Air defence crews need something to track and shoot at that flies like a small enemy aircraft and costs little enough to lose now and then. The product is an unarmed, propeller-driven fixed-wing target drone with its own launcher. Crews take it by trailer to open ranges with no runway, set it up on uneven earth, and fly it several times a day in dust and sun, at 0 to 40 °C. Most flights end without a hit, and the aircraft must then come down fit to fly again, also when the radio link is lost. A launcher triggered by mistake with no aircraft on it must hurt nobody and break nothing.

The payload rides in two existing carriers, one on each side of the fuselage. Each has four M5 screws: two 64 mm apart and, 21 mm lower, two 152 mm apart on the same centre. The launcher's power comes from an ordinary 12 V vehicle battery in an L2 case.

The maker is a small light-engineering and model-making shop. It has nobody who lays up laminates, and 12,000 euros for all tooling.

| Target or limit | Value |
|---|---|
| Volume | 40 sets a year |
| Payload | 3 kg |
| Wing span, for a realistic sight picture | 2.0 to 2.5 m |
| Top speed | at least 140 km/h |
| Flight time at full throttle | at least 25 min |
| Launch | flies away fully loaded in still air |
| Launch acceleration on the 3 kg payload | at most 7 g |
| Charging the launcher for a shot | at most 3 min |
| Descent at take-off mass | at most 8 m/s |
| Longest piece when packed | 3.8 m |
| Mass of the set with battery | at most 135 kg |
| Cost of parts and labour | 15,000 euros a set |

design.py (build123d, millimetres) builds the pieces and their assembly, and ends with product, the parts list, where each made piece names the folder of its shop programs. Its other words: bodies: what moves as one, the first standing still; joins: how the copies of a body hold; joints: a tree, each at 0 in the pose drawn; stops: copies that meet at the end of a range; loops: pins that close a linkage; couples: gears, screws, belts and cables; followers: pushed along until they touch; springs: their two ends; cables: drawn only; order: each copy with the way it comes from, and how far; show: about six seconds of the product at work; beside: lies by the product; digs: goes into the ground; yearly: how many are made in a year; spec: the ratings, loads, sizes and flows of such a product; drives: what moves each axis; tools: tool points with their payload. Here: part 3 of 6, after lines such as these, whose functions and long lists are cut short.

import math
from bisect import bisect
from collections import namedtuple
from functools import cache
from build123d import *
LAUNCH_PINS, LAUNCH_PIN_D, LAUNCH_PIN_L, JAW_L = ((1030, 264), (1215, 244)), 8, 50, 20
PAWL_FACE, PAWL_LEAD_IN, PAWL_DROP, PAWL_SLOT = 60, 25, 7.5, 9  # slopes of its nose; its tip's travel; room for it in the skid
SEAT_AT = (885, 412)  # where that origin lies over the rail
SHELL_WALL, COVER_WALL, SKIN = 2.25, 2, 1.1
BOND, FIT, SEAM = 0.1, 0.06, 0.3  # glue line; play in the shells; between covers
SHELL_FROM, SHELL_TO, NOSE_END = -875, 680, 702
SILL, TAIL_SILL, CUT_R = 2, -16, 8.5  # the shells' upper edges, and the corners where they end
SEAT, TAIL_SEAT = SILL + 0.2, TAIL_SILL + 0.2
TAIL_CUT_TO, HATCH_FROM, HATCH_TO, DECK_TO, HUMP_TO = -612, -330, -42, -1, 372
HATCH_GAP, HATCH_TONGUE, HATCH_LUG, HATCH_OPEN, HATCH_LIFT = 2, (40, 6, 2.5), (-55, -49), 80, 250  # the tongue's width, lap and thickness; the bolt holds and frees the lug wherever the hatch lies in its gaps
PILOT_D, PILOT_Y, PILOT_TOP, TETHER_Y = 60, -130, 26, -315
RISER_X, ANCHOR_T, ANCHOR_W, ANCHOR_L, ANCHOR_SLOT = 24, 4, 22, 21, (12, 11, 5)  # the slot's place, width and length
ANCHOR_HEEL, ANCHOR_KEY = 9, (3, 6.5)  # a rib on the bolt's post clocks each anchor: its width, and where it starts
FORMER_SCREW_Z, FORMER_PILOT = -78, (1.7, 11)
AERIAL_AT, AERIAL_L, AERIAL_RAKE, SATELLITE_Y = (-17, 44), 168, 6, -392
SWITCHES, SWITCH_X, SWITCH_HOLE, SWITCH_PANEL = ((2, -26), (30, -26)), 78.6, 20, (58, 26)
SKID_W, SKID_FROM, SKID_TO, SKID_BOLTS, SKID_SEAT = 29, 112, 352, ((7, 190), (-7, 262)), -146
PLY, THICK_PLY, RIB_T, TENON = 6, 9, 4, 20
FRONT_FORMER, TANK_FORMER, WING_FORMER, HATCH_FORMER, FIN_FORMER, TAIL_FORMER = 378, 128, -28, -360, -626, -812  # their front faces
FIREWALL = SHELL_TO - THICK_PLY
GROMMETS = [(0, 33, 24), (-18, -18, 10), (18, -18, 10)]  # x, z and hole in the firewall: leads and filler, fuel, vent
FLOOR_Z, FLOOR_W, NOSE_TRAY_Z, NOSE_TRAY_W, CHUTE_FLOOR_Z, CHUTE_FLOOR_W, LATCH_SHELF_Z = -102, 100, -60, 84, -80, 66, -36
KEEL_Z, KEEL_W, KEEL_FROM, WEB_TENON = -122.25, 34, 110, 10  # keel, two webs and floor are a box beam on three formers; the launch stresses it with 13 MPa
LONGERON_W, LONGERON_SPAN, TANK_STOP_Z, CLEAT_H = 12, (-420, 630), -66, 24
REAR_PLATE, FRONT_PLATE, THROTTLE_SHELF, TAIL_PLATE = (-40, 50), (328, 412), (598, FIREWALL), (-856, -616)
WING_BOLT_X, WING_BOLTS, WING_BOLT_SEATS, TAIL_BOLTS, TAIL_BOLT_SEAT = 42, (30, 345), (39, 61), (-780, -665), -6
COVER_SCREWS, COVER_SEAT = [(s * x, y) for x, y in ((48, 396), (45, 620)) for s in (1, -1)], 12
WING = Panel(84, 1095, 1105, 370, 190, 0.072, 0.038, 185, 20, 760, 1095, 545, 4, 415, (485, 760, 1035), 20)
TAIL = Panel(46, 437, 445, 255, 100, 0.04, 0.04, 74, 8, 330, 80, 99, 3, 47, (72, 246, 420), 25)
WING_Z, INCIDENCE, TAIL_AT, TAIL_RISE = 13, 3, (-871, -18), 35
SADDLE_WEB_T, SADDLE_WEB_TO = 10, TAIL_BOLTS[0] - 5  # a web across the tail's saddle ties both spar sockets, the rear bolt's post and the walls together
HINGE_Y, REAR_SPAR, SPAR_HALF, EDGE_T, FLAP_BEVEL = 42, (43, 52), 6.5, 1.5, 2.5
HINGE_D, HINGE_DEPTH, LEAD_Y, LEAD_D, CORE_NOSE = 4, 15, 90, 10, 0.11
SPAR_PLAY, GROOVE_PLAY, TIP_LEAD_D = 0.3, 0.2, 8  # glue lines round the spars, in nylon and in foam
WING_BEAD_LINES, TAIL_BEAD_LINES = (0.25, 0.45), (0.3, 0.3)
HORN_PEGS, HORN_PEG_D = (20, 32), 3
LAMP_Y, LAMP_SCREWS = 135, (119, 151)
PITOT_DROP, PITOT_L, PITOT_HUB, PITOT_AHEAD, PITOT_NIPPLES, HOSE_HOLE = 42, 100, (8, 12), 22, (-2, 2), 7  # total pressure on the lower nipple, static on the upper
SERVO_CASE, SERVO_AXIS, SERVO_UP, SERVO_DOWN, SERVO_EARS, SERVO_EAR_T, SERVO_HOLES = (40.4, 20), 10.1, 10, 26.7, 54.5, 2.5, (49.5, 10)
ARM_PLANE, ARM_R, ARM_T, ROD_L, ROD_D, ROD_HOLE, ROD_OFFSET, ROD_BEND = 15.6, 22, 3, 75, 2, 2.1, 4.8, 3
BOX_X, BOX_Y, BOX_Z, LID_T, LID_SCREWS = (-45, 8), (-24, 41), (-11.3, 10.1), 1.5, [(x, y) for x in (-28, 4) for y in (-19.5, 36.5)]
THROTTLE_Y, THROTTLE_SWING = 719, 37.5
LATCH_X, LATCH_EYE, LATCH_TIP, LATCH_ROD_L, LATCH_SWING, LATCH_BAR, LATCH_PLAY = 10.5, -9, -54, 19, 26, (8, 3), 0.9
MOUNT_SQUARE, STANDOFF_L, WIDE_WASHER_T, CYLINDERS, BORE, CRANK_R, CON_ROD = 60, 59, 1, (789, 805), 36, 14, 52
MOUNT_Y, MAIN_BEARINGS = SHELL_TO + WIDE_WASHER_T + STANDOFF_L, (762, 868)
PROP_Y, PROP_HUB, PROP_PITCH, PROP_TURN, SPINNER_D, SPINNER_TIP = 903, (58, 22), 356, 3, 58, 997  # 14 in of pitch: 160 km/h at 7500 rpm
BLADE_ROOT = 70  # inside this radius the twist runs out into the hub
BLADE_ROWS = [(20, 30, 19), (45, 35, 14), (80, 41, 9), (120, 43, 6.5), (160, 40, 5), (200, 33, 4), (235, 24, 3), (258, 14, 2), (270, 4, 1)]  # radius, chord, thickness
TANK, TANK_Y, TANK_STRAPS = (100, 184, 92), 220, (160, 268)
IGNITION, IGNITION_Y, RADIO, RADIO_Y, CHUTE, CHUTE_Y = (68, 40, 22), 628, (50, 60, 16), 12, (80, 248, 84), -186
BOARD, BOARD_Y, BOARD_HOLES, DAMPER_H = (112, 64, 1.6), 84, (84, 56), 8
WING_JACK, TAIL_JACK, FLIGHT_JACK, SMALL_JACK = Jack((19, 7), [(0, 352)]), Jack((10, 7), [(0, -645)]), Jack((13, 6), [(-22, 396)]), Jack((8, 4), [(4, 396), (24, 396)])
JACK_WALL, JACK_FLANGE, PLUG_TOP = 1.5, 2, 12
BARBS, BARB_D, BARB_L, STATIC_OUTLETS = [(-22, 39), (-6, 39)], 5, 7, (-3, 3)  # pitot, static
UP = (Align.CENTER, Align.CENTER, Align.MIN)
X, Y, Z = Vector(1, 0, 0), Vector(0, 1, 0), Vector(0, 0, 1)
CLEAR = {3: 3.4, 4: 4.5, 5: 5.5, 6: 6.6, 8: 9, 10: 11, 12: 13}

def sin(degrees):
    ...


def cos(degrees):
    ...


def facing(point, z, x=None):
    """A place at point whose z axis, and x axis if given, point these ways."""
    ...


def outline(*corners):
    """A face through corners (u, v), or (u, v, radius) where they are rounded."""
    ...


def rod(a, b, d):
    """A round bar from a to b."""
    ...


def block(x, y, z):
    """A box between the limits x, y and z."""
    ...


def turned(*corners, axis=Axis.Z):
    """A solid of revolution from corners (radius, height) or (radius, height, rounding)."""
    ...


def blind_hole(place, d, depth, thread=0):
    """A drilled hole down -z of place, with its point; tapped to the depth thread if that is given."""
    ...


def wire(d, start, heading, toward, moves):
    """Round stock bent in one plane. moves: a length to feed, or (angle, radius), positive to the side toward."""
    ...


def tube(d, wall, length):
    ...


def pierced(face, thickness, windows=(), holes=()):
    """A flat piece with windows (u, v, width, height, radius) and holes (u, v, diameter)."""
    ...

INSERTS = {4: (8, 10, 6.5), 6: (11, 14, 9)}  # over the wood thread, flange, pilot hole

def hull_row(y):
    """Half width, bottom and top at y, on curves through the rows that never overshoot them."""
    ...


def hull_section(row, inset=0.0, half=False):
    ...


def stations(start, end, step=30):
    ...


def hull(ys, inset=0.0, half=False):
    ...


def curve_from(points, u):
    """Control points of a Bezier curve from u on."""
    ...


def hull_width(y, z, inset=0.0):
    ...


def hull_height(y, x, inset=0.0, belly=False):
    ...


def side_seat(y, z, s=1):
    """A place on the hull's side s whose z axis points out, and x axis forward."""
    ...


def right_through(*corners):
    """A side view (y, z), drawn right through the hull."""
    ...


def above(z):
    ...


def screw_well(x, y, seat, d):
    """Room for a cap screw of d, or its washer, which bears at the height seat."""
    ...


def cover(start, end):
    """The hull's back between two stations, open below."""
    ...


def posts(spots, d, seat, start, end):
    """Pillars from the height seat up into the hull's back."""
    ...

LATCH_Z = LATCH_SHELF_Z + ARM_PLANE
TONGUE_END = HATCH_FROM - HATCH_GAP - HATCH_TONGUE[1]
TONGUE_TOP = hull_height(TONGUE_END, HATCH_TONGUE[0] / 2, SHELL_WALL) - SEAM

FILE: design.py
def make_parachute_hatch():
    width, _, thickness = HATCH_TONGUE
    wide, high = (size / 2 + LATCH_PLAY for size in LATCH_BAR)
    with BuildPart(mode=Mode.PRIVATE) as inside:
        with Locations((0, PILOT_Y, PILOT_TOP)):
            Cylinder(PILOT_D / 2, 20, align=UP)  # seat of the pilot chute's spring
            Cylinder(PILOT_D / 2 - 3, 20, align=UP, mode=Mode.SUBTRACT)
        add(block((-width / 2, width / 2), (HATCH_FROM, HATCH_FROM + 8), (TONGUE_TOP, 60)))
        add(block((LATCH_X - 8, LATCH_X + 8), HATCH_LUG, (LATCH_Z - 7, 60)))
        add(hull(stations(HATCH_FROM - 40, HATCH_TO), COVER_WALL / 2), mode=Mode.INTERSECT)
    with BuildPart() as hatch:
        add(cover(HATCH_FROM, HATCH_TO))
        add(right_through((HATCH_FROM - 1, SEAT - 1), (HATCH_FROM + CUT_R, SEAT - 1), (HATCH_FROM - 1, SEAT + CUT_R)), mode=Mode.SUBTRACT)
        add(inside.part)
        with BuildSketch(Plane.XY.offset(TONGUE_TOP)):
            add(outline((-width / 2, TONGUE_END, 2), (width / 2, TONGUE_END, 2), (width / 2, HATCH_FROM + 8), (0, TETHER_Y + 7, 5), (-width / 2, HATCH_FROM + 8)))
            with Locations((0, TETHER_Y)):
                Circle(2, mode=Mode.SUBTRACT)
        extrude(amount=-thickness)
        add(block((LATCH_X - wide, LATCH_X + wide), (HATCH_LUG[0] - 1, HATCH_LUG[1] + 1), (LATCH_Z - high, LATCH_Z + high)), mode=Mode.SUBTRACT)
        with BuildSketch():
            with Locations((RISER_X, HATCH_TO), (-RISER_X, HATCH_TO)):
                SlotOverall(56, 10, rotation=90)  # the risers come out here
        extrude(amount=60, mode=Mode.SUBTRACT)
    return hatch.part


def make_riser_anchor():
    """Drawn flat about its bolt; the opening parachute pulls along it at first and then upward, so the slot lies close to the bolt's post."""
    at, width, length = ANCHOR_SLOT
    side = [(ANCHOR_HEEL, -ANCHOR_HEEL, 5), (ANCHOR_W / 2, at - length, 10), (ANCHOR_W / 2, ANCHOR_L, 4)]
    notch = (0, -ANCHOR_HEEL, ANCHOR_KEY[0] + 2 * SEAM, 2 * (ANCHOR_HEEL - ANCHOR_KEY[1] + SEAM), 0)
    return pierced(outline(*side, *[(-c[0], *c[1:]) for c in side[::-1]]), ANCHOR_T, [(0, at, width, length, 2), notch], [(0, 0, CLEAR[6])])


SATELLITE_Z = hull_row(SATELLITE_Y)[2] + 11


def make_satellite_housing():
    with BuildPart() as housing:
        add(block((-14, 14), (SATELLITE_Y - 23, SATELLITE_Y + 23), (10, SATELLITE_Z)))
        fillet(housing.edges().group_by(Axis.Z)[-1] + housing.edges().filter_by(Axis.Z), 4)
        add(block((-11, 11), (SATELLITE_Y - 17, SATELLITE_Y + 17), (0, SATELLITE_Z - 1.5)), mode=Mode.SUBTRACT)
        add(hull(stations(SATELLITE_Y - 30, SATELLITE_Y + 30), -BOND), mode=Mode.SUBTRACT)
    return housing.part


def make_switch_panel():
    (y0, z), (y1, _) = SWITCHES
    with BuildPart() as panel:
        with BuildSketch(Plane.YZ.offset(SWITCH_X)):
            with Locations(((y0 + y1) / 2, z)):
                RectangleRounded(*SWITCH_PANEL, 4)
        extrude(amount=-10)
        add(hull(stations(y0 - 30, y1 + 30), -BOND), mode=Mode.SUBTRACT)
        for at in SWITCHES:
            add([rod((60, *at), (SWITCH_X - 3, *at), SWITCH_HOLE - 2), rod((60, *at), (90, *at), 6.2)], mode=Mode.SUBTRACT)
    return panel.part


SKID_PINS = [(y - SEAT_AT[0], z - SEAT_AT[1]) for y, z in LAUNCH_PINS]
SKID_HEEL = ((SKID_FROM, -137), (SKID_PINS[0][0] - 8, SKID_PINS[0][1] - 10))  # the slope that works the launcher's interlock


def make_belly_skid():
    front_y, front_z = SKID_PINS[1]
    with BuildPart() as skid:
        side = outline((SKID_FROM, -128), SKID_HEEL[0], (*SKID_HEEL[1], 14), (front_y - 34, front_z + 2, 30), (front_y - 8, front_z - 10, 14), (front_y + 16, front_z - 8, 12), (SKID_TO, -137), (SKID_TO, -128))
        extrude(Plane.YZ * side, SKID_W / 2, both=True)
        add(hull(stations(SKID_FROM - 10, SKID_TO + 10), -BOND), mode=Mode.SUBTRACT)
        add(block((-PAWL_SLOT / 2, PAWL_SLOT / 2), (SKID_BOLTS[1][1], SKID_TO), (front_z - 20, front_z + 2)), mode=Mode.SUBTRACT)  # bares the front pin for the pawl
        add([rod((-SKID_W, *pin), (SKID_W, *pin), LAUNCH_PIN_D + 0.05) for pin in SKID_PINS], mode=Mode.SUBTRACT)
        add([Rot(0, 180, 0) * screw_well(-x, y, -SKID_SEAT, 6) for x, y in SKID_BOLTS], mode=Mode.SUBTRACT)
    return skid.part


# ---------------------------------------------------------------- Plywood frame: formers are drawn flat, u across and v up

PLATE_UNDER, TAIL_PLATE_UNDER = SEAT - THICK_PLY, TAIL_SEAT - THICK_PLY
TENON_X = {"floor": (-26, 26), "nose": (-24, 24), "chute": (0,), "latch": (-18, 18), "plate": (-34, 34), "shelf": (-40, 40), "tail": (0,)}
LATCH_SERVO = (LATCH_X - ARM_R * cos(LATCH_SWING / 2), LATCH_EYE + LATCH_ROD_L + ARM_R * sin(LATCH_SWING / 2))
AERIAL_LEAD = (-18, -10, 10)  # x, y and hole in the latch's shelf
MOUNT_SPOTS = [(s * MOUNT_SQUARE / 2, t * MOUNT_SQUARE / 2) for s in (1, -1) for t in (1, -1)]
THROTTLE_Z = SEAT + ARM_PLANE


def mortises(kind, at, thickness):
    """Slots for the tenons of a board whose upper or front face lies at this place."""
    return [(x, at - thickness / 2, TENON + 0.2, thickness + 0.4, 0) for x in TENON_X[kind]]


WEB_X = KEEL_W / 2 + BOND
WEB_MORTISES = [(s * (WEB_X + PLY / 2), FLOOR_Z - PLY - WEB_TENON / 2, PLY + 0.4, WEB_TENON + 0.4, 0) for s in (1, -1)]


def longeron_edge(y):
    return min(hull_width(y, z, SHELL_WALL + FIT) for z in (PLATE_UNDER, PLATE_UNDER - PLY))


def longeron_notches(y):
    return [(s * longeron_edge(y - PLY), PLATE_UNDER - PLY / 2, 2 * (LONGERON_W + BOND), PLY + 0.4, 0) for s in (1, -1)]


def jack_windows(*jacks):
    return [(*at, *(size + 2 * (JACK_WALL + BOND) for size in jack.size), 0) for jack in jacks for at in jack.spots]


def pilot_places(y):
    """Where the shells' screws enter the former whose front face lies at y, in its own frame."""
    return [crosswise(y).inverse() * side_seat(y - PLY / 2, FORMER_SCREW_Z, s) for s in (1, -1)]


def screwed_former(y, face, windows):
    with BuildPart() as former:
        add(pierced(face, PLY, windows))
        add([blind_hole(place, *FORMER_PILOT) for place in pilot_places(y)], mode=Mode.SUBTRACT)
    return former.part


def former_face(y, thickness=PLY, under=None, kind=None, play=FIT, lift=0.0):
    """The hull's inside at y; under a plate it is cut off, but for the tenons. lift: more room over a steep belly."""
    (w0, low0, top0), (w1, low1, top1) = hull_row(y), hull_row(y - thickness)
    with BuildSketch(mode=Mode.PRIVATE) as face:
        add(-hull_section((min(w0, w1), max(low0, low1) + lift, min(top0, top1)), SHELL_WALL + play))
        if kind:
            with Locations((0, under)):
                Rectangle(200, 200, align=(Align.CENTER, Align.MIN), mode=Mode.SUBTRACT)
            with Locations(*[(x, under) for x in TENON_X[kind]]):
                Rectangle(TENON, 2 * THICK_PLY - 1)
    return face.face()


def make_firewall():
    windows = [(ARM_R - 2, THROTTLE_Z - 6, 11, 14, 3), *mortises("nose", NOSE_TRAY_Z, PLY), *mortises("shelf", SEAT, THICK_PLY)]  # the first for the throttle's rod
    return pierced(former_face(SHELL_TO, THICK_PLY, play=2 * FIT, lift=0.3), THICK_PLY, windows, [*[(x, z, CLEAR[5]) for x, z in MOUNT_SPOTS], *GROMMETS])


def make_front_former():
    windows = [(0, -35, 132, 32, 12), (0, -84, 110, 18, 8), *mortises("floor", FLOOR_Z, PLY), *mortises("nose", NOSE_TRAY_Z, PLY), *WEB_MORTISES, *longeron_notches(FRONT_FORMER)]
    return pierced(former_face(FRONT_FORMER, PLY, PLATE_UNDER, "plate"), PLY, windows)


def make_tank_former():
    """A half frame round floor and keel; the tank leans on it at the launch."""
    windows = [(0, TANK_STOP_Z + 100, 200, 200, 0), (0, FLOOR_Z - PLY / 2, FLOOR_W + 0.2, PLY + 0.4, 0), (0, FLOOR_Z - 20, 2 * (WEB_X + PLY + BOND), 40, 0)]
    return screwed_former(TANK_FORMER, former_face(TANK_FORMER), windows)


CLEAT_Y = TANK_Y + TANK[1] / 2 + SEAM + PLY  # its front face


def make_tank_cleat():
    """It stops the tank when the parachute opens."""
    half = TENON_X["plate"][1] + TENON / 2
    face = outline((-half, FLOOR_Z - PLY), (half, FLOOR_Z - PLY), (half, FLOOR_Z + CLEAT_H, 12), (-half, FLOOR_Z + CLEAT_H, 12))
    return pierced(face, PLY, [(0, FLOOR_Z - PLY, 2 * (half - TENON), 2 * PLY, 0)])


def make_wing_former():
    windows = [(0, -60, 116, 22, 10), (LATCH_X, LATCH_Z, LATCH_BAR[0] + 4, LATCH_BAR[1] + 4, 0), *mortises("floor", FLOOR_Z, PLY), *mortises("chute", CHUTE_FLOOR_Z, PLY), *mortises("latch", LATCH_SHELF_Z, PLY)]
    return screwed_former(WING_FORMER, former_face(WING_FORMER, PLY, PLATE_UNDER, "plate"), [*windows, *WEB_MORTISES, *longeron_notches(WING_FORMER)])


def make_hatch_former():
    return pierced(former_face(HATCH_FORMER), PLY, [(0, -46, 84, 44, 16), *mortises("chute", CHUTE_FLOOR_Z, PLY), *longeron_notches(HATCH_FORMER)])


def make_fin_former():
    return pierced(former_face(FIN_FORMER, PLY, TAIL_PLATE_UNDER, "tail"), PLY, [(0, -47, 56, 26, 11)])


def make_tail_former():
    return pierced(former_face(TAIL_FORMER, PLY, TAIL_PLATE_UNDER, "tail"), PLY, [(0, -37, 30, 10, 4)])


def tray_face(x, y, kind, rear=PLY, front=PLY):
    """A board in plan between two formers, with tenons of these lengths at its ends."""
    with BuildSketch(mode=Mode.PRIVATE) as face:
        add(outline((x[0], y[0]), (x[1], y[0]), (x[1], y[1]), (x[0], y[1])))
        for at, length in zip(y, (rear, front)):
            if length:
                with Locations(*[(u, at) for u in TENON_X[kind]]):
                    Rectangle(TENON, 2 * length)
    return face.face()


def plate_face(span, z, play=FIT):
    """A board in plan that reaches from side to side at the height z."""
    edge = [(min(hull_width(y, z - k, SHELL_WALL + play) for k in (SEAT - SILL, THICK_PLY)), y) for y in stations(*span, 12)]
    with BuildSketch(mode=Mode.PRIVATE) as face:
        with BuildLine():
            for s in (1, -1):
                Spline(*[(s * x, y) for x, y in edge])
            for x, y in (edge[0], edge[-1]):
                Line((x, y), (-x, y))
        make_face()
    return face.face()


SERVO_MID = SERVO_AXIS - SERVO_CASE[0] / 2
SERVO_SPOTS = [(SERVO_MID + s * SERVO_HOLES[0] / 2, t * SERVO_HOLES[1] / 2) for s in (1, -1) for t in (1, -1)]
BOARD_SPOTS = [(s * BOARD_HOLES[0] / 2, t * BOARD_HOLES[1] / 2) for s in (1, -1) for t in (1, -1)]

def servo_cutout(x, y, to_left=False):
    """Window and screw holes for an upright servo whose lead points forward, or to the left."""
    length, width = (size + 0.5 for size in SERVO_CASE)
    if to_left:
        return [(x - SERVO_MID, y, length, width, 0)], [(x - u, y + v, CLEAR[3]) for u, v in SERVO_SPOTS]
    return [(x, y + SERVO_MID, width, length, 0)], [(x + v, y + u, CLEAR[3]) for u, v in SERVO_SPOTS]


def make_floor_tray():
    face = tray_face((-FLOOR_W / 2, FLOOR_W / 2), (WING_FORMER, FRONT_FORMER - PLY), "floor")
    return pierced(face, PLY, [*[(0, y, KEEL_W - 4, 40, 12) for y in (BOARD_Y, TANK_Y, 345)], *mortises("plate", CLEAT_Y, PLY)], [(x, BOARD_Y + y, CLEAR[3]) for x, y in BOARD_SPOTS])


def make_nose_tray():
    face = tray_face((-NOSE_TRAY_W / 2, NOSE_TRAY_W / 2), (FRONT_FORMER, FIREWALL), "nose", front=THICK_PLY)
    return pierced(face, PLY)


def make_chute_floor():
    face = tray_face((-CHUTE_FLOOR_W / 2, CHUTE_FLOOR_W / 2), (HATCH_FORMER, WING_FORMER - PLY), "chute")
    return pierced(face, PLY, [(0, CHUTE_Y + k * 90, 38, 66, 14) for k in (-1, 0, 1)])


def make_latch_shelf():
    windows, holes = servo_cutout(*LATCH_SERVO, to_left=True)
    return pierced(tray_face((-34, 34), (WING_FORMER, LATCH_SERVO[1] + 17), "latch", front=0), PLY, windows, [*holes, AERIAL_LEAD])


def make_throttle_shelf():
    windows, holes = servo_cutout(0, THROTTLE_Y - ROD_L)
    with BuildSketch() as face:
        add(plate_face(THROTTLE_SHELF, SEAT))
        with Locations(*[(x, FIREWALL) for x in TENON_X["shelf"]]):
            Rectangle(TENON, 2 * THICK_PLY - 1)
    return pierced(face.face(), THICK_PLY, windows, holes + [(x, y, INSERTS[4][-1]) for x, y in COVER_SCREWS[2:]] + [(s * 49, 650, 20) for s in (1, -1)])


def make_front_wing_plate():
    holes = [*[(s * WING_BOLT_X, WING_BOLTS[1], INSERTS[6][-1]) for s in (1, -1)], *[(x, y, INSERTS[4][-1]) for x, y in COVER_SCREWS[:2]]]
    windows = [(0, FRONT_PLATE[0], 40, 14, 5), *jack_windows(WING_JACK, FLIGHT_JACK, SMALL_JACK), *mortises("plate", FRONT_FORMER, PLY)]  # the first lets the tank's nipples past
    return pierced(plate_face(FRONT_PLATE, SEAT), THICK_PLY, windows, holes)


def make_rear_wing_plate():
    holes = [*[(s * WING_BOLT_X, WING_BOLTS[0], INSERTS[6][-1]) for s in (1, -1)], *[(*at, BARB_D + BOND) for at in BARBS]]
    return pierced(plate_face(REAR_PLATE, SEAT, 0), THICK_PLY, [(0, 4, 58, 44, 4), *mortises("plate", WING_FORMER, PLY)], holes)


def make_tail_plate():
    windows = [(0, sum(TAIL_BOLTS) / 2, 36, 80, 14), *mortises("tail", FIN_FORMER, PLY), *mortises("tail", TAIL_FORMER, PLY), *jack_windows(TAIL_JACK)]
    return pierced(plate_face(TAIL_PLATE, TAIL_SEAT), THICK_PLY, windows, [(0, y, INSERTS[6][-1]) for y in TAIL_BOLTS])


def make_keel():
    half, front = KEEL_W / 2, FRONT_FORMER - PLY
    face = outline((half, KEEL_FROM, 8), (half, front), (-half, front), (-half, KEEL_FROM, 8))
    return pierced(face, THICK_PLY, holes=[(x, y, INSERTS[6][-1]) for x, y in SKID_BOLTS])


def make_keel_web():
    """Drawn flat: u forward, v up. It fills the room between belly and floor, but for the tank's straps."""
    rear, front, top = WING_FORMER, FRONT_FORMER - PLY, FLOOR_Z - PLY
    belly = [(y, hull_height(y, WEB_X + PLY, SHELL_WALL + FIT, True)) for y in stations(rear, front, 20)]
    with BuildSketch() as face:
        with BuildLine():
            Spline(*belly)
            Polyline(belly[-1], (front, top), (rear, top), belly[0])
        make_face()
        with Locations((rear, top), (front, top)):
            Rectangle(2 * PLY, WEB_TENON, align=(Align.CENTER, Align.MAX))
    return pierced(face.face(), PLY, [(y, top, 24, 5, 2) for y in TANK_STRAPS])


def make_longeron():
    """Drawn in plan; it runs under the shell's open edge from the boom to the throttle's shelf."""
    edge = [(longeron_edge(y), y) for y in stations(*LONGERON_SPAN, 15)]
    with BuildSketch() as face:
        with BuildLine():
            for inward in (0, LONGERON_W):
                Spline(*[(x - inward, y) for x, y in edge])
            for x, y in (edge[0], edge[-1]):
                Line((x, y), (x - LONGERON_W, y))
        make_face()
    return pierced(face.face(), PLY)


# ---------------------------------------------------------------- Wing and tail panels. side: 1 where the servo lies, -1 the other


def chord(panel, x):
    return panel.root_chord + (panel.tip_chord - panel.root_chord) * abs(x) / panel.span


def wedge(y):
    """Half the thickness behind the rear spar's front face."""
    return EDGE_T / 2 + (SPAR_HALF - EDGE_T / 2) * y / REAR_SPAR[1]


def foil(panel, x, side, inset=0.0, gap=0.0):
    """Control points of one side of the section at x, from the nose back to the rear spar; gap keeps it off the parting and the spar."""
    back = REAR_SPAR[1]
    run, base = chord(panel, x) - back, SPAR_HALF - inset
    rise = run * (panel.upper if side > 0 else panel.lower)
    points = [(back + run - inset, gap), (back + run - inset, base + 0.9 * rise), (back + 0.62 * run, base + 1.75 * rise), (back + 0.3 * run, base + 0.62 * rise), (back + gap, base)]
    return [Vector(x, y, side * z) for y, z in points]


def foil_height(panel, x, y, side):
    points, low, high = foil(panel, x, side), 0, 1
    for _ in range(24):
        u = (low + high) / 2
        low, high = (u, high) if curve_from(points, u)[0].Y > y else (low, u)
    return curve_from(points, low)[0].Z


def foil_wire(panel, x, inset=0.0, back=REAR_SPAR[1]):
    """The whole section at x, back to the given place in the wedge."""
    upper, lower = foil(panel, x, 1, inset), foil(panel, x, -1, inset)
    corners = [upper[-1], *([Vector(x, back, s * (wedge(back) - inset)) for s in (1, -1)] if back < REAR_SPAR[1] else []), lower[-1]]
    return Wire([Edge.make_bezier(*upper), *(Edge.make_line(a, b) for a, b in zip(corners, corners[1:])), Edge.make_bezier(*lower[::-1])])


def foil_body(panel, xs, inset=0.0, back=REAR_SPAR[1]):
    return Solid.make_loft([foil_wire(panel, x, inset, back) for x in xs], ruled=True)


def between_ribs(panel):
    return panel.root + RIB_T + BOND, panel.tip - RIB_T - BOND


def box_place(panel):
    """The servo's axis in the plane of its arm, one rod's length ahead of the hinge."""
    return Pos(panel.arm_x, HINGE_Y, 0) * Rot(panel.tilt, 0, 0) * Pos(0, ROD_L, 0)


def servo_window(panel):
    """Middle and size of the opening for the servo's box."""
    return (panel.arm_x + sum(BOX_X) / 2, box_place(panel).position.Y + sum(BOX_Y) / 2), (BOX_X[1] - BOX_X[0] + 0.3, BOX_Y[1] - BOX_Y[0] + 2), 3.2


def window_prism(panel):
    middle, size, r = servo_window(panel)
    with BuildPart(mode=Mode.PRIVATE) as prism:
        with BuildSketch():
            with Locations(middle):
                RectangleRounded(*size, r)
        extrude(amount=40, both=True)
    return prism.part


PITOT_AT = (WING.arm_x - 38.5, HINGE_Y + ROD_L - 15)


def skin(panel, side, hose=False):
    with BuildPart() as sheet:
        ends = []
        for x in between_ribs(panel):
            outer, inner = foil(panel, x, side, 0, BOND), foil(panel, x, side, SKIN, BOND)
            ends.append(Wire([Edge.make_bezier(*outer), Edge.make_line(outer[-1], inner[-1]), Edge.make_bezier(*inner[::-1]), Edge.make_line(inner[0], outer[0])]))
        add(Solid.make_loft(ends, ruled=True))
        if side > 0:
            add(window_prism(panel), mode=Mode.SUBTRACT)
        if hose:
            add(rod((*PITOT_AT, 0), (*PITOT_AT, -30), HOSE_HOLE), mode=Mode.SUBTRACT)
    return sheet.part


def core_curve(panel, x, side):
    """The core ends short of the nose, which is filled with resin."""
    return curve_from(foil(panel, x, side, SKIN + BOND, BOND), CORE_NOSE)


def grooves(panel):
    """Place, diameter and end of the grooves for the spar and the leads."""
    return [(panel.spar_y, panel.spar_d + GROOVE_PLAY, panel.spar_to), (LEAD_Y, LEAD_D, panel.lead_to)]


def core(panel, side):
    with BuildPart() as foam:
        ends = []
        for x in between_ribs(panel):
            curve = core_curve(panel, x, side)
            corners = [curve[-1], Vector(x, curve[-1].Y, 0), Vector(x, curve[0].Y, 0), curve[0]]
            ends.append(Wire([Edge.make_bezier(*curve), *(Edge.make_line(a, b) for a, b in zip(corners, corners[1:]))]))
        add(Solid.make_loft(ends, ruled=True))
        for y, d, end in grooves(panel):
            add(Pos(0, y, 0) * turned((0, 0), (d / 2, 0), (d / 2, end + d / 2, d / 2 - 0.02), (0, end + d / 2), axis=Axis.X).rotate(Axis.X, -90 * side), mode=Mode.SUBTRACT)
        add(window_prism(panel), mode=Mode.SUBTRACT)
    return foam.part


def nose_bead(panel, lines):
    """Thickened epoxy, laid in before the panel is closed: it bonds the skins to each other and to the cores. lines: the glue lines on the servo's side and on the other"""
    ends = []
    for x in between_ribs(panel):
        upper, lower = (curve_from(foil(panel, x, side, SKIN + line)[::-1], 1 - CORE_NOSE) for side, line in zip((1, -1), lines))
        ends.append(Wire([Edge.make_bezier(*upper), Edge.make_bezier(upper[-1], *lower[-2::-1]), Edge.make_line(lower[0], upper[0])]))
    with BuildPart() as bead:
        add(Solid.make_loft(ends, ruled=True))
    return bead.part


def make_right_nose_bead():
    return nose_bead(WING, WING_BEAD_LINES)


def make_left_nose_bead():
    return mirror(nose_bead(WING, WING_BEAD_LINES), Plane.YZ)


def make_tail_nose_bead():
    return nose_bead(TAIL, TAIL_BEAD_LINES)


def make_right_upper_skin():
    return skin(WING, 1)


def make_right_lower_skin():
    return skin(WING, -1)


def make_left_upper_skin():
    return mirror(skin(WING, 1), Plane.YZ)


def make_left_lower_skin():
    return mirror(skin(WING, -1, hose=True), Plane.YZ)


def make_right_outer_skin():
    return mirror(skin(TAIL, 1), Plane.YZ)


def make_right_inner_skin():
    return mirror(skin(TAIL, -1), Plane.YZ)


def make_left_outer_skin():
    return skin(TAIL, 1)


def make_left_inner_skin():
    return skin(TAIL, -1)


def make_right_upper_core():
    return core(WING, 1)


def make_right_lower_core():
    return core(WING, -1)


def make_left_upper_core():
    return mirror(core(WING, 1), Plane.YZ)


def make_left_lower_core():
    return mirror(core(WING, -1), Plane.YZ)


def make_tail_core_a():
    """The tail's section is symmetric, so each panel takes one core of each hand."""
    return core(TAIL, 1)


def make_tail_core_b():
    return core(TAIL, -1)


def rib(panel, x, holes):
    """Drawn flat: u forward, v to the servo's side."""
    face = Face(Plane.YZ.offset(x).to_local_coords(foil_wire(panel, x)))
    return pierced(face if face.normal_at().Z > 0 else -face, RIB_T, holes=[(y, 0, d) for y, d in holes])


def make_wing_root_rib():
    return rib(WING, WING.root + RIB_T / 2, [(y, d + 0.3) for y, d, _ in grooves(WING)])


def make_wing_tip_rib():
    return rib(WING, WING.tip - RIB_T / 2, [(LEAD_Y, TIP_LEAD_D)])


def make_tail_root_rib():
    return rib(TAIL, TAIL.root + RIB_T / 2, [(y, d + 0.3) for y, d, _ in grooves(TAIL)])


def make_tail_tip_rib():
    return rib(TAIL, TAIL.tip - RIB_T / 2, [])


def make_wing_spar():
    return tube(WING.spar_d, 1.5, 2 * WING.spar_to)


TAIL_SPAR_FROM = 12


def make_tail_spar():
    return tube(TAIL.spar_d, 1, TAIL.spar_to - TAIL_SPAR_FROM)


def wedge_corners(*ys):
    return [(y, s * wedge(y)) for s in (1, -1) for y in ys[::s]]


SPAR_SECTION, STRIP_SECTION = wedge_corners(*REAR_SPAR), wedge_corners(0, REAR_SPAR[0] - BOND)
FLAP_SECTION = [(0, wedge(0)), (HINGE_Y - FLAP_BEVEL, wedge(HINGE_Y - FLAP_BEVEL)), (HINGE_Y - 0.3, 0.5), (HINGE_Y - 0.3, -0.5), (HINGE_Y - FLAP_BEVEL, -wedge(HINGE_Y - FLAP_BEVEL)), (0, -wedge(0))]


def strip(section, start, end, holes=()):
    """A planed strip along the span; holes: (start, way, depth, diameter)."""
    with BuildPart() as wood:
        extrude(Plane.YZ.offset(start) * outline(*section), end - start)
        for at, along, depth, d in holes:
            add(blind_hole(facing(at, -along), d, depth), mode=Mode.SUBTRACT)
    return wood.part


def spar_holes(panel):
    return [((x, HINGE_Y, 0), Y, REAR_SPAR[1] - HINGE_Y + 2, HINGE_D) for x in panel.hinges]


def flap_holes(panel):
    return [*[((x, HINGE_Y, 0), -Y, HINGE_DEPTH, HINGE_D) for x in panel.hinges], *[((panel.arm_x, y, SPAR_HALF), -Z, 2 * SPAR_HALF, HORN_PEG_D) for y in HORN_PEGS]]


def make_wing_rear_spar():
    return strip(SPAR_SECTION, WING.root, WING.tip, spar_holes(WING))


def make_tail_rear_spar():
    return strip(SPAR_SECTION, TAIL.root, TAIL.tip, spar_holes(TAIL))


def make_trailing_edge():
    return strip(STRIP_SECTION, WING.root, WING.flap_from - 1)


def make_aileron():
    return strip(FLAP_SECTION, WING.flap_from, WING.span, flap_holes(WING))


def make_ruddervator():
    return strip(FLAP_SECTION, TAIL.flap_from, TAIL.span, flap_holes(TAIL))


def tip_form(panel, grow=0.0):
    """The rounded end of a panel: its section shrinks on an arc of 62 degrees."""
    sections = []
    for angle in (0, 25, 45, 62):
        section = foil_wire(panel, panel.tip, (1 - cos(angle)) * 8 - grow, REAR_SPAR[0])
        sections.append(Pos(BOND + (panel.span - panel.tip + grow - BOND) * sin(angle) / sin(62), 0, 0) * section)
    return Solid.make_loft(sections)


def wing_tip():
    with BuildPart() as tip:
        add(tip_form(WING))
        with BuildSketch(Plane.YZ.offset(WING.tip)):
            with Locations(((LEAD_Y + LAMP_SCREWS[0] - 8) / 2, 0)):
                SlotCenterToCenter(LAMP_SCREWS[0] - 8 - LEAD_Y, 6)
        extrude(amount=5, mode=Mode.SUBTRACT)
        add(rod((WING.tip + 3, LAMP_SCREWS[0] - 9, 1), (WING.tip + 3, LAMP_SCREWS[0] - 2, 5), 4), mode=Mode.SUBTRACT)
        add(block((WING.tip, WING.tip + 5), (LAMP_SCREWS[0] - 8, LAMP_Y + 3), (2.6, 6.6)), mode=Mode.SUBTRACT)  # the lamp's lead passes over the screw
        add([rod((WING.tip, y, 0), (WING.span + 1, y, 0), d) for y, d in ((LAMP_Y, 8), *[(y, 2.3) for y in LAMP_SCREWS])], mode=Mode.SUBTRACT)
    return tip.part


def make_right_wing_tip():
    return wing_tip()


def make_left_wing_tip():
    return mirror(wing_tip(), Plane.YZ)


def make_tail_tip():
    with BuildPart() as tip:
        add(tip_form(TAIL))
    return tip.part


LAMP_FACE = WING.span + 8


def tip_fitting():
    """A clip round the wing's tip that holds the lamp."""
    with BuildPart() as clip:
        add(block((WING.tip - 20, LAMP_FACE), (LAMP_Y - 27, LAMP_Y + 27), (-14.5, 19.5)))
        fillet(clip.edges(), 6)
        add([foil_body(WING, (WING.tip - 30, WING.tip + 2 * BOND), -0.5), tip_form(WING, 0.2)], mode=Mode.SUBTRACT)
        add([rod((WING.tip, y, 0), (LAMP_FACE, y, 0), d) for y, d in ((LAMP_Y, 5.1), *[(y, 3.2) for y in LAMP_SCREWS])], mode=Mode.SUBTRACT)
        add(rod((WING.tip, LAMP_Y, 0), (LAMP_FACE - 2, LAMP_Y, 0), 6.2), mode=Mode.SUBTRACT)
    return clip.part


def make_right_tip_fitting():
    return tip_fitting()


def make_left_tip_fitting():
    return mirror(tip_fitting(), Plane.YZ)


WING_AT = Pos(0, 0, WING_Z) * Rot(INCIDENCE, 0, 0)
TAIL_FRAMES = [Pos(0, *TAIL_AT) * Rot(0, s * (180 - TAIL_RISE), 0) for s in (1, -1)]  # right, left


def root_bores(panel, start, s):
    """The bores for spar and leads from start out through the root on the side s; the spar's has a lead-in."""
    r, end = (panel.spar_d + SPAR_PLAY) / 2, panel.root - BOND
    spar = turned((0, s * start), (r, s * start), (r, s * (end - 0.8)), (r + 1.8, s * (end + 1)), (0, s * (end + 1)), axis=Axis.X)
    return [Pos(0, panel.spar_y, 0) * spar, rod((s * start, LEAD_Y, 0), (s * panel.root, LEAD_Y, 0), LEAD_D)]


def make_wing_centre():
    half, (key, key_from) = WING.root - BOND, ANCHOR_KEY
    bolts = [(s * WING_BOLT_X, y, seat) for y, seat in zip(WING_BOLTS, WING_BOLT_SEATS) for s in (1, -1)]
    with BuildPart() as centre:
        add(hull(stations(DECK_TO, HUMP_TO)) & above(SEAT))
        add(WING_AT * foil_body(WING, (-half, 0, half), back=0))
        add(hull(stations(DECK_TO + COVER_WALL, HUMP_TO - COVER_WALL), COVER_WALL), mode=Mode.SUBTRACT)
        add(WING_AT * foil_body(WING, (3 - half, 0, half - 3), COVER_WALL), mode=Mode.SUBTRACT)
        add(WING_AT * rod((1 - half, WING.spar_y, 0), (half - 1, WING.spar_y, 0), WING.spar_d + 6))
        add([rod((x, y, SEAT), (x, y, seat), 16) for x, y, seat in bolts])
        for x, y, seat in bolts:
            away = 1 if y > WING.spar_y else -1
            add(block((x - key / 2, x + key / 2), (y + away * key_from, y + away * (ANCHOR_HEEL + 1)), (SEAT, seat + ANCHOR_T - 0.5)))
        add([screw_well(*bolt, 6) for bolt in bolts], mode=Mode.SUBTRACT)
        for s in (1, -1):
            add([WING_AT * bore for bore in root_bores(WING, -1, s)], mode=Mode.SUBTRACT)
    return centre.part


def make_tail_saddle():
    end, front = TAIL.root - BOND, TAIL_CUT_TO - 2 * SEAM
    stubs = list(zip(TAIL_FRAMES, (-1, 1)))
    web = block((-TAIL.root, TAIL.root), (SADDLE_WEB_TO - SADDLE_WEB_T, SADDLE_WEB_TO), (TAIL_SEAT - 1, 90))
    with BuildPart() as saddle:
        add(hull(stations(SHELL_FROM, front)))
        for frame, s in stubs:
            add(frame * foil_body(TAIL, (s * 16, s * end), back=0))
        add(hull(stations(SHELL_FROM + COVER_WALL, front - COVER_WALL), COVER_WALL) - web, mode=Mode.SUBTRACT)
        for frame, s in stubs:
            add(frame * foil_body(TAIL, (s * 10, s * (end - COVER_WALL)), COVER_WALL) - web, mode=Mode.SUBTRACT)
        for frame, s in stubs:
            add(frame * rod((s * 4, TAIL.spar_y, 0), (s * (end - 1), TAIL.spar_y, 0), TAIL.spar_d + 4))
        add(posts([(0, y) for y in TAIL_BOLTS], 16, TAIL_SEAT - 1, SHELL_FROM, front))
        add(right_through((SHELL_FROM - 9, TAIL_SEAT), (front - CUT_R, TAIL_SEAT), (front + 9, TAIL_SEAT + CUT_R + 9), (front + 9, 90), (SHELL_FROM - 9, 90)), mode=Mode.INTERSECT)
        add([screw_well(0, y, TAIL_BOLT_SEAT, 6) for y in TAIL_BOLTS], mode=Mode.SUBTRACT)
        for frame, s in stubs:
            add([frame * bore for bore in root_bores(TAIL, TAIL_SPAR_FROM, s)], mode=Mode.SUBTRACT)
    return saddle.part


# ---------------------------------------------------------------- Servos and linkages


def make_servo_case():
    """Its ears stand on z = 0, the output is the z axis, and the lead leaves toward +x."""
    with BuildPart() as case:
        with Locations((SERVO_MID, 0, -SERVO_DOWN)):
            Box(*SERVO_CASE, SERVO_UP + SERVO_DOWN, align=UP)
        fillet(case.edges().filter_by(Axis.Z), 1)
        with BuildSketch():
            with Locations((SERVO_MID, 0)):
                RectangleRounded(SERVO_EARS, SERVO_CASE[1] - 1, 1.6)
            with Locations(*SERVO_SPOTS):
                Circle(2.2, mode=Mode.SUBTRACT)
        extrude(amount=SERVO_EAR_T)
        with BuildSketch(Plane.XY.offset(SERVO_UP)):
            Circle(6.5)
            with Locations((-8, 0)):
                Circle(5)
        extrude(amount=1.6)
        add(rod((0, 0, SERVO_UP - 4), (0, 0, SERVO_UP + 2), 6), mode=Mode.SUBTRACT)
    return case.part


def make_servo_arm():
    """The 25-tooth output with its arm and screw."""
    low = ARM_PLANE - ARM_T / 2
    with BuildPart() as arm:
        add(turned((0, SERVO_UP - 3.9), (2.95, SERVO_UP - 3.9), (2.95, SERVO_UP + 1.7), (5, SERVO_UP + 1.7), (5, low + ARM_T), (2.7, low + ARM_T), (2.2, low + ARM_T + 1.4), (0, low + ARM_T + 1.4)))
        with BuildSketch(Plane.XY.offset(low)):
            add(outline((0, -4.5), (ARM_R + 3.5, -3, 2.8), (ARM_R + 3.5, 3, 2.8), (0, 4.5)))
            with Locations((ARM_R, 0)):
                Circle(ROD_HOLE / 2, mode=Mode.SUBTRACT)
        extrude(amount=ARM_T)
    return arm.part


ROD_END, KEEPER_T = -ARM_T / 2 - 2.5, 1


def rod_path(length):
    leg = ROD_OFFSET - ROD_END - ROD_BEND
    return ROD_D, (0, 0, ROD_END), (0, 0, 1), (1, 0, 0), [leg, (90, ROD_BEND), length - 2 * ROD_BEND, (90, ROD_BEND), leg]


def make_pushrod():
    return wire(*rod_path(ROD_L))


def make_latch_rod():
    return wire(*rod_path(LATCH_ROD_L))


def make_rod_keeper():
    return tube(6, 3 - ROD_D / 2, KEEPER_T)


def servo_box():
    """About the servo's axis, with the arm's plane at x = 0: the servo lies on its side, and the lid holds it down."""
    ears, floor, top, near, far = -ARM_PLANE, -SERVO_CASE[1] / 2, BOX_Z[1], -SERVO_AXIS - 0.2, SERVO_CASE[0] - SERVO_AXIS + 0.2
    over = (SERVO_EARS - SERVO_CASE[0]) / 2
    with BuildPart() as box:
        add(block(BOX_X, BOX_Y, BOX_Z))
        fillet(box.edges().filter_by(Axis.Z), 3.5)
        for x, y in (((ears - SERVO_DOWN - 0.2, ears + SERVO_UP + 0.2), (near, far)), ((ears - 0.15, ears + SERVO_EAR_T + 0.15), (near - over, far + over)), ((ears + SERVO_UP, 4.5), (-13, 16)),
                     ((BOX_X[0] + 2.5, BOX_X[0] + 10.5), (BOX_Y[0], 0))):  # case, ears, arm, lead
            add(block(x, y, (floor, top)), mode=Mode.SUBTRACT)
        add(rod((BOX_X[0] + 6.5, -15.5, BOX_Z[0]), (BOX_X[0] + 6.5, -15.5, 0), HOSE_HOLE), mode=Mode.SUBTRACT)  # drain, and way for the pitot tube's hoses
        add([rod((x, y, top - 8), (x, y, top), 1.7) for x, y in LID_SCREWS], mode=Mode.SUBTRACT)
    return box.part


def make_servo_box_a():
    return servo_box()


def make_servo_box_b():
    return mirror(servo_box(), Plane.YZ)


def make_servo_lid():
    face = outline(*[(x, y, 3.5) for x, s in zip(BOX_X, (1, -1)) for y in BOX_Y[::s]])
    return pierced(face, LID_T, [(0, 0.5, ARM_T + 2, 24, 2)], [(x, y, 2.4) for x, y in LID_SCREWS])


def make_control_horn():
    back, front = HORN_PEGS[0] - 6, HINGE_Y - FLAP_BEVEL - 1
    sole = [(y, wedge(y) + BOND) for y in (back, front)]
    with BuildPart() as horn:
        extrude(Plane.YZ * outline(*sole, *[(y, z + 1.5) for y, z in sole[::-1]]), 7, both=True)
        with BuildSketch(Plane.YZ):
            add(outline(*[(y, z + 1) for y, z in sole], (HINGE_Y + 3.8, ARM_R - 1.2), (HINGE_Y - 2.4, ARM_R + 3.1)))
            with Locations((HINGE_Y, ARM_R)):
                Circle(4)
                Circle(ROD_D / 2 + 0.15, mode=Mode.SUBTRACT)
        extrude(amount=ARM_T / 2, both=True)
        add([rod((0, y, -2), (0, y, wedge(y) + 1), HORN_PEG_D - 0.1) for y in HORN_PEGS])
    return horn.part


def make_hinge_fork():
    """A pin hinge about the x axis: the fork's shank points forward, the tongue's back."""
    with BuildPart() as fork:
        extrude(Plane.YZ * outline((-1.2, -1.2, 1.1), (2, -1.2), (2, 1.2), (-1.2, 1.2, 1.1)), 1.4, both=True)
        add(block((-0.6, 0.6), (-2, 1.6), (-2, 2)), mode=Mode.SUBTRACT)
        add([rod((0, 1.8, 0), (0, REAR_SPAR[1] - HINGE_Y - 0.2, 0), HINGE_D - 0.1), rod((-1, 0, 0), (1, 0, 0), 1)])
    return fork.part


def make_hinge_tongue():
    with BuildPart() as tongue:
        extrude(Plane.YZ * outline((1.2, -1.2, 1.1), (1.2, 1.2, 1.1), (-2.6, 1.2), (-2.6, -1.2)), 0.55, both=True)
        add(rod((0, -2.4, 0), (0, 1 - HINGE_DEPTH, 0), HINGE_D - 0.1))
        add(rod((-1, 0, 0), (1, 0, 0), 1.06), mode=Mode.SUBTRACT)
    return tongue.part


def make_latch_bolt():
    half = LATCH_BAR[0] / 2
    face = outline((-half, LATCH_EYE + half, 3), (-half, LATCH_TIP + 2), (2 - half, LATCH_TIP), (half - 2, LATCH_TIP), (half, LATCH_TIP + 2), (half, LATCH_EYE + half, 3))
    return pierced(face, LATCH_BAR[1], holes=[(0, LATCH_EYE, ROD_HOLE)])


def make_latch_guide():
    wide, high = (size / 2 + 0.3 for size in LATCH_BAR)
    with BuildPart() as guide:
        add(block((-9, 9), (WING_FORMER + BOND, LATCH_EYE - 4), (LATCH_SHELF_Z + BOND, LATCH_Z + 5)))
        chamfer(guide.edges().group_by(Axis.Z)[-1], 1)
        add(block((-wide, wide), (WING_FORMER, LATCH_EYE), (LATCH_Z - high, LATCH_Z + high)), mode=Mode.SUBTRACT)
    return guide.part


PITOT_Z = foil_height(WING, *PITOT_AT, -1) - PITOT_DROP


def make_pitot_mount():
    """A hollow strut under the left wing, outside the propeller's wash. The hoses are drawn out through its bore and pushed on their nipples before the tube goes in"""
    x, y = -PITOT_AT[0], PITOT_AT[1]
    hub, length = PITOT_HUB
    with BuildPart() as mount:
        for z, top, size in ((PITOT_Z - 7, -2, (44, 12)), (PITOT_Z + PITOT_DROP - 5, -7, (60, 26))):  # strut, foot
            with BuildSketch(Plane.XY.offset(z)):
                with Locations((x, y + 12)):
                    SlotOverall(*size, rotation=90)
            extrude(amount=top - z)
        add(foil_body(WING, (x - 30, x + 30), -BOND), mode=Mode.SUBTRACT)
        with BuildSketch(Plane.XY.offset(PITOT_Z - 5)):
            with Locations((x, y + 8)):
                SlotOverall(28, HOSE_HOLE, rotation=90)
        extrude(amount=-PITOT_Z, mode=Mode.SUBTRACT)
        add(rod((x, y + PITOT_AHEAD - BARB_L, PITOT_Z), (x, y + PITOT_AHEAD + length, PITOT_Z), hub + 2 * BOND), mode=Mode.SUBTRACT)
    return mount.part


def nipple(x, z, s=1):
    """For a hose of 1.5 bore; it starts at z and points to the side s."""
    return Pos(x, 0, z) * turned((0, 0), (0.9, 0), (0.9, s * (BARB_L - 3)), (1.2, s * (BARB_L - 3)), (0.8, s * BARB_L), (0, s * BARB_L))


def make_pitot_tube():
    """Along z from the back of its hub; the two passages inside aren't drawn."""
    hub, length = PITOT_HUB
    with BuildPart() as probe:
        add(turned((0, 0), (hub / 2, 0), (hub / 2, length), (2, length + 6), (2, PITOT_L, 1.2), (0.6, PITOT_L), (0.6, PITOT_L - 10), (0, PITOT_L - 10)))
        add([nipple(x, 0, -1) for x in PITOT_NIPPLES])
        add([rod(way * -3 + Z * (PITOT_L - 30), way * 3 + Z * (PITOT_L - 30), 0.8) for way in (X, Y)], mode=Mode.SUBTRACT)  # static holes
    return probe.part


def hose_barb(outlets):
    """It stands in a plate whose underside is z = 0."""
    with BuildPart() as barb:
        with BuildSketch():
            RectangleRounded(outlets[-1] - outlets[0] + 8, 8, 3)
        extrude(amount=-3)
        Cylinder(BARB_D / 2, THICK_PLY, align=UP)
        add([nipple(0, THICK_PLY), *(nipple(x, -3, -1) for x in outlets)])
    return barb.part


def make_pitot_barb():
    return hose_barb([0])


def make_static_barb():
    return hose_barb(STATIC_OUTLETS)


# ---------------------------------------------------------------- Engine: a bought unit

CASE_Y, DECK_X = sum(CYLINDERS) / 2, 34
PIN_X = math.sqrt(CON_ROD**2 - CRANK_R**2)
SHAFT_END, PROP_FACE, PROP_WASHER_T, DRIVE_PIN_R = 952, PROP_Y + PROP_HUB[1], 3, 16


def make_crankcase():
    rear, front = MAIN_BEARINGS
    with BuildPart() as case:
        with BuildSketch(Plane.XZ.offset(-MOUNT_Y)):
            RectangleRounded(MOUNT_SQUARE + 12, MOUNT_SQUARE + 12, 6)
            with PolarLocations(58, 4):
                Circle(30, mode=Mode.SUBTRACT)
            with Locations(*MOUNT_SPOTS):
                Circle(2.5, mode=Mode.SUBTRACT)
        extrude(amount=-10)
        add(turned((0, MOUNT_Y + 10), (24, MOUNT_Y + 10), (30, MOUNT_Y + 22, 8), (30, 828, 10), (19, 850, 20), (19, front + 12), (0, front + 12), axis=Axis.Y))
        for s, y in zip((1, -1), CYLINDERS):
            add(block((0, s * DECK_X), (y - 24, y + 24), (-24, 24)))
        add([rod((x, MOUNT_Y + 24, z), (x, 830, z), 9) for x in (-12, 12) for z in (-29, 29)])  # lugs of the case's screws
        add(block((-6, 6), (front - 2, front + 12), (18, 25)))  # Hall sensor
        add(turned((0, MOUNT_Y), (8, MOUNT_Y), (8, rear), (14, rear), (14, rear + 8), (25, rear + 10), (25, 820), (9, 826), (9, front), (14, front), (14, front + 8), (6.1, front + 8), (6.1, front + 12), (0, front + 12),
                   axis=Axis.Y), mode=Mode.SUBTRACT)
        add([rod((0, y, 0), (s * DECK_X, y, 0), BORE) for s, y in zip((1, -1), CYLINDERS)], mode=Mode.SUBTRACT)
    return case.part


FINS, HEAD_X = range(46, 104, 7), 112


def make_cylinder():
    """Along z, which counts from the crankshaft."""
    with BuildPart() as barrel:
        add(turned((0, DECK_X), (24, DECK_X), (24, DECK_X + 5), (22, DECK_X + 5), (22, FINS[-1]), (11, HEAD_X - 4), (11, HEAD_X), (0, HEAD_X)))
        for z in FINS:
            with BuildSketch(Plane.XY.offset(z)):
                size = min(70, 52 + (z - FINS[0]) * 0.6)
                RectangleRounded(size, size, 14)
            extrude(amount=2.2)
        add(block((-14, 14), (-36, 36), (FINS[1], FINS[4] + 2.2)) & block((-20, 20), (-40, 0), (0, HEAD_X)))  # exhaust flange
        add(turned((0, DECK_X), (BORE / 2, DECK_X), (BORE / 2, CON_ROD + CRANK_R + 17), (6, CON_ROD + CRANK_R + 25), (0, CON_ROD + CRANK_R + 25)), mode=Mode.SUBTRACT)
    return barrel.part


def make_crankshaft():
    a, b = CYLINDERS
    with BuildPart() as crank:
        add(turned((0, MAIN_BEARINGS[0]), (5.98, MAIN_BEARINGS[0]), (5.98, MAIN_BEARINGS[0] + 8.1), (8, MAIN_BEARINGS[0] + 8.1), (8, a - 10), (0, a - 10), axis=Axis.Y))
        add(turned((0, b + 10), (7.5, b + 10), (7.5, MAIN_BEARINGS[1] - 0.1), (5.98, MAIN_BEARINGS[1] - 0.1), (5.98, MAIN_BEARINGS[1] + 13), (20, MAIN_BEARINGS[1] + 13), (22, PROP_Y - 8), (22, PROP_Y),
                   (5, PROP_Y), (5, SHAFT_END), (0, SHAFT_END), axis=Axis.Y))
        add([rod((0, y0, 0), (0, y1, 0), 43) for y0, y1 in ((a - 10, a - 4.1), (a + 4.1, b - 4.1), (b + 4.1, b + 10))])  # webs
        add([rod((0, y - 5, s * CRANK_R), (0, y + 5, s * CRANK_R), 10) for s, y in zip((1, -1), CYLINDERS)])
        add(Rot(0, PROP_TURN, 0) * rod((0, PROP_Y, DRIVE_PIN_R), (0, PROP_Y + 8, DRIVE_PIN_R), 4))  # drives the propeller
    return crank.part


def make_main_bearing():
    """6001: 12 x 28 x 8."""
    return tube(28, 8, 8)


def make_con_rod():
    with BuildPart() as con_rod:
        with BuildSketch():
            add(outline((0, -4.5), (CON_ROD, -3.5), (CON_ROD, 3.5), (0, 4.5)))
            for x, outside, bore in ((0, 16, 10.06), (CON_ROD, 13, 8.06)):
                with Locations((x, 0)):
                    Circle(outside / 2)
                    Circle(bore / 2, mode=Mode.SUBTRACT)
        extrude(amount=4, both=True)
    return con_rod.part


def make_piston():
    """Along z, about its pin, which lies along x."""
    r = BORE / 2 - 0.04
    with BuildPart() as piston:
        add(turned((0, -13), (r, -13), (r, 11), (r - 1, 11), (r - 1, 12), (r, 12), (r, 15), (0, 16)))
        add(block((-4.1, 4.1), (-13, 13), (-13, 10)), mode=Mode.SUBTRACT)
        add(rod((-5, 0, 0), (5, 0, 0), 8))
    return piston.part

def make_carburettor():
    with BuildPart() as carb:
        add(block((-15, 15), (THROTTLE_Y - 13, MOUNT_Y), (-16, 14)))
        chamfer(carb.edges().filter_by(Axis.Y), 3)
        add(turned((0, THROTTLE_Y - 13), (10, THROTTLE_Y - 13), (13, THROTTLE_Y - 23), (0, THROTTLE_Y - 23), axis=Axis.Y))
        add(rod((-12, THROTTLE_Y - 8, -12), (-17, THROTTLE_Y - 17, -17), 4))  # fuel nipple
        add([rod((0, THROTTLE_Y - 24, 0), (0, MOUNT_Y, 0), 16), rod((0, THROTTLE_Y, -13), (0, THROTTLE_Y, 14), 4.06)], mode=Mode.SUBTRACT)
    return carb.part


def make_throttle_valve():
    with BuildPart() as valve:
        add(rod((0, 0, -12.9), (0, 0, THROTTLE_Z), 4))
        add(rod((0.3, -0.3, 0), (-0.3, 0.3, 0), 15.6))  # it opens as the lever is pushed forward
        add(rod((0, 0, 14.1), (0, 0, THROTTLE_Z), 7))
        with BuildSketch(Plane.XY.offset(THROTTLE_Z)):
            add(outline((-4.5, -4.5, 4), (ARM_R + 3, -3, 2.8), (ARM_R + 3, 3, 2.8), (-4.5, 4.5, 4)))
            with Locations((ARM_R, 0)):
                Circle(ROD_HOLE / 2, mode=Mode.SUBTRACT)
        extrude(amount=ARM_T / 2, both=True)
    return valve.part


PLUG_LEAD = (HEAD_X + 6, 0, 42)


def make_plug_cap():
    with BuildPart() as cap:
        add(turned((0, HEAD_X), (7, HEAD_X), (7, HEAD_X + 6), (9.5, HEAD_X + 6), (9.5, HEAD_X + 30, 5), (0, HEAD_X + 30), axis=Axis.X))
        add(rod((HEAD_X + 20, 0, 0), PLUG_LEAD, 11))
    return cap.part


def make_silencer():
    x = (FINS[1] + FINS[4] + 2) / 2
    with BuildPart() as can:
        add(Pos(x, 0, 0) * turned((9, -36), (12, -36), (12, -42), (17, -46), (17, -78), (8, -86), (8, -128), (7, -128), (7, -85), (16, -77), (16, -47), (9, -42)))
    return can.part


def make_engine_standoff():
    return tube(12, 3, STANDOFF_L)


def make_engine_washer():
    return tube(15, 4.85, WIDE_WASHER_T)


def make_propeller():
    """About its hub's rear face, on the y axis."""
    d, thick = PROP_HUB
    sections = []
    for r, wide, deep in BLADE_ROWS:
        twist = math.degrees(math.atan(PROP_PITCH / (2 * math.pi * max(r, BLADE_ROOT)))) * min(r / BLADE_ROOT, 1)
        plane = Plane(origin=(0, thick / 2, r), x_dir=(cos(twist), sin(twist), 0), z_dir=Z)
        sections.append(Wire([Edge.make_ellipse(wide / 2, deep / 2, plane, start, start + 180) for start in (0, 180)]))
    blade = Solid.make_loft(sections)
    with BuildPart() as propeller:
        add(rod((0, 0, 0), (0, thick, 0), d))
        add([blade.rotate(Axis.Y, 120 * k) for k in range(3)])
        add([rod((0, 0, 0), (0, thick, 0), 10.05), rod((0, 0, DRIVE_PIN_R), (0, 10, DRIVE_PIN_R), 4.1)], mode=Mode.SUBTRACT)
    return propeller.part


def make_propeller_washer():
    return tube(SPINNER_D - 2, SPINNER_D / 2 - 6.1, PROP_WASHER_T)


SPINNER_L, SPINNER_NOSE, SPINNER_RECESS, SPINNER_THREAD, SPINNER_DRILL = SPINNER_TIP - PROP_FACE - PROP_WASHER_T, 5, (36, 10), 28, 33
SPINNER_FLANK = [(SPINNER_D / 2, 4), (22, 36), (SPINNER_NOSE, SPINNER_L - 2)]
TOMMY_AT, TOMMY_D = 46, 4
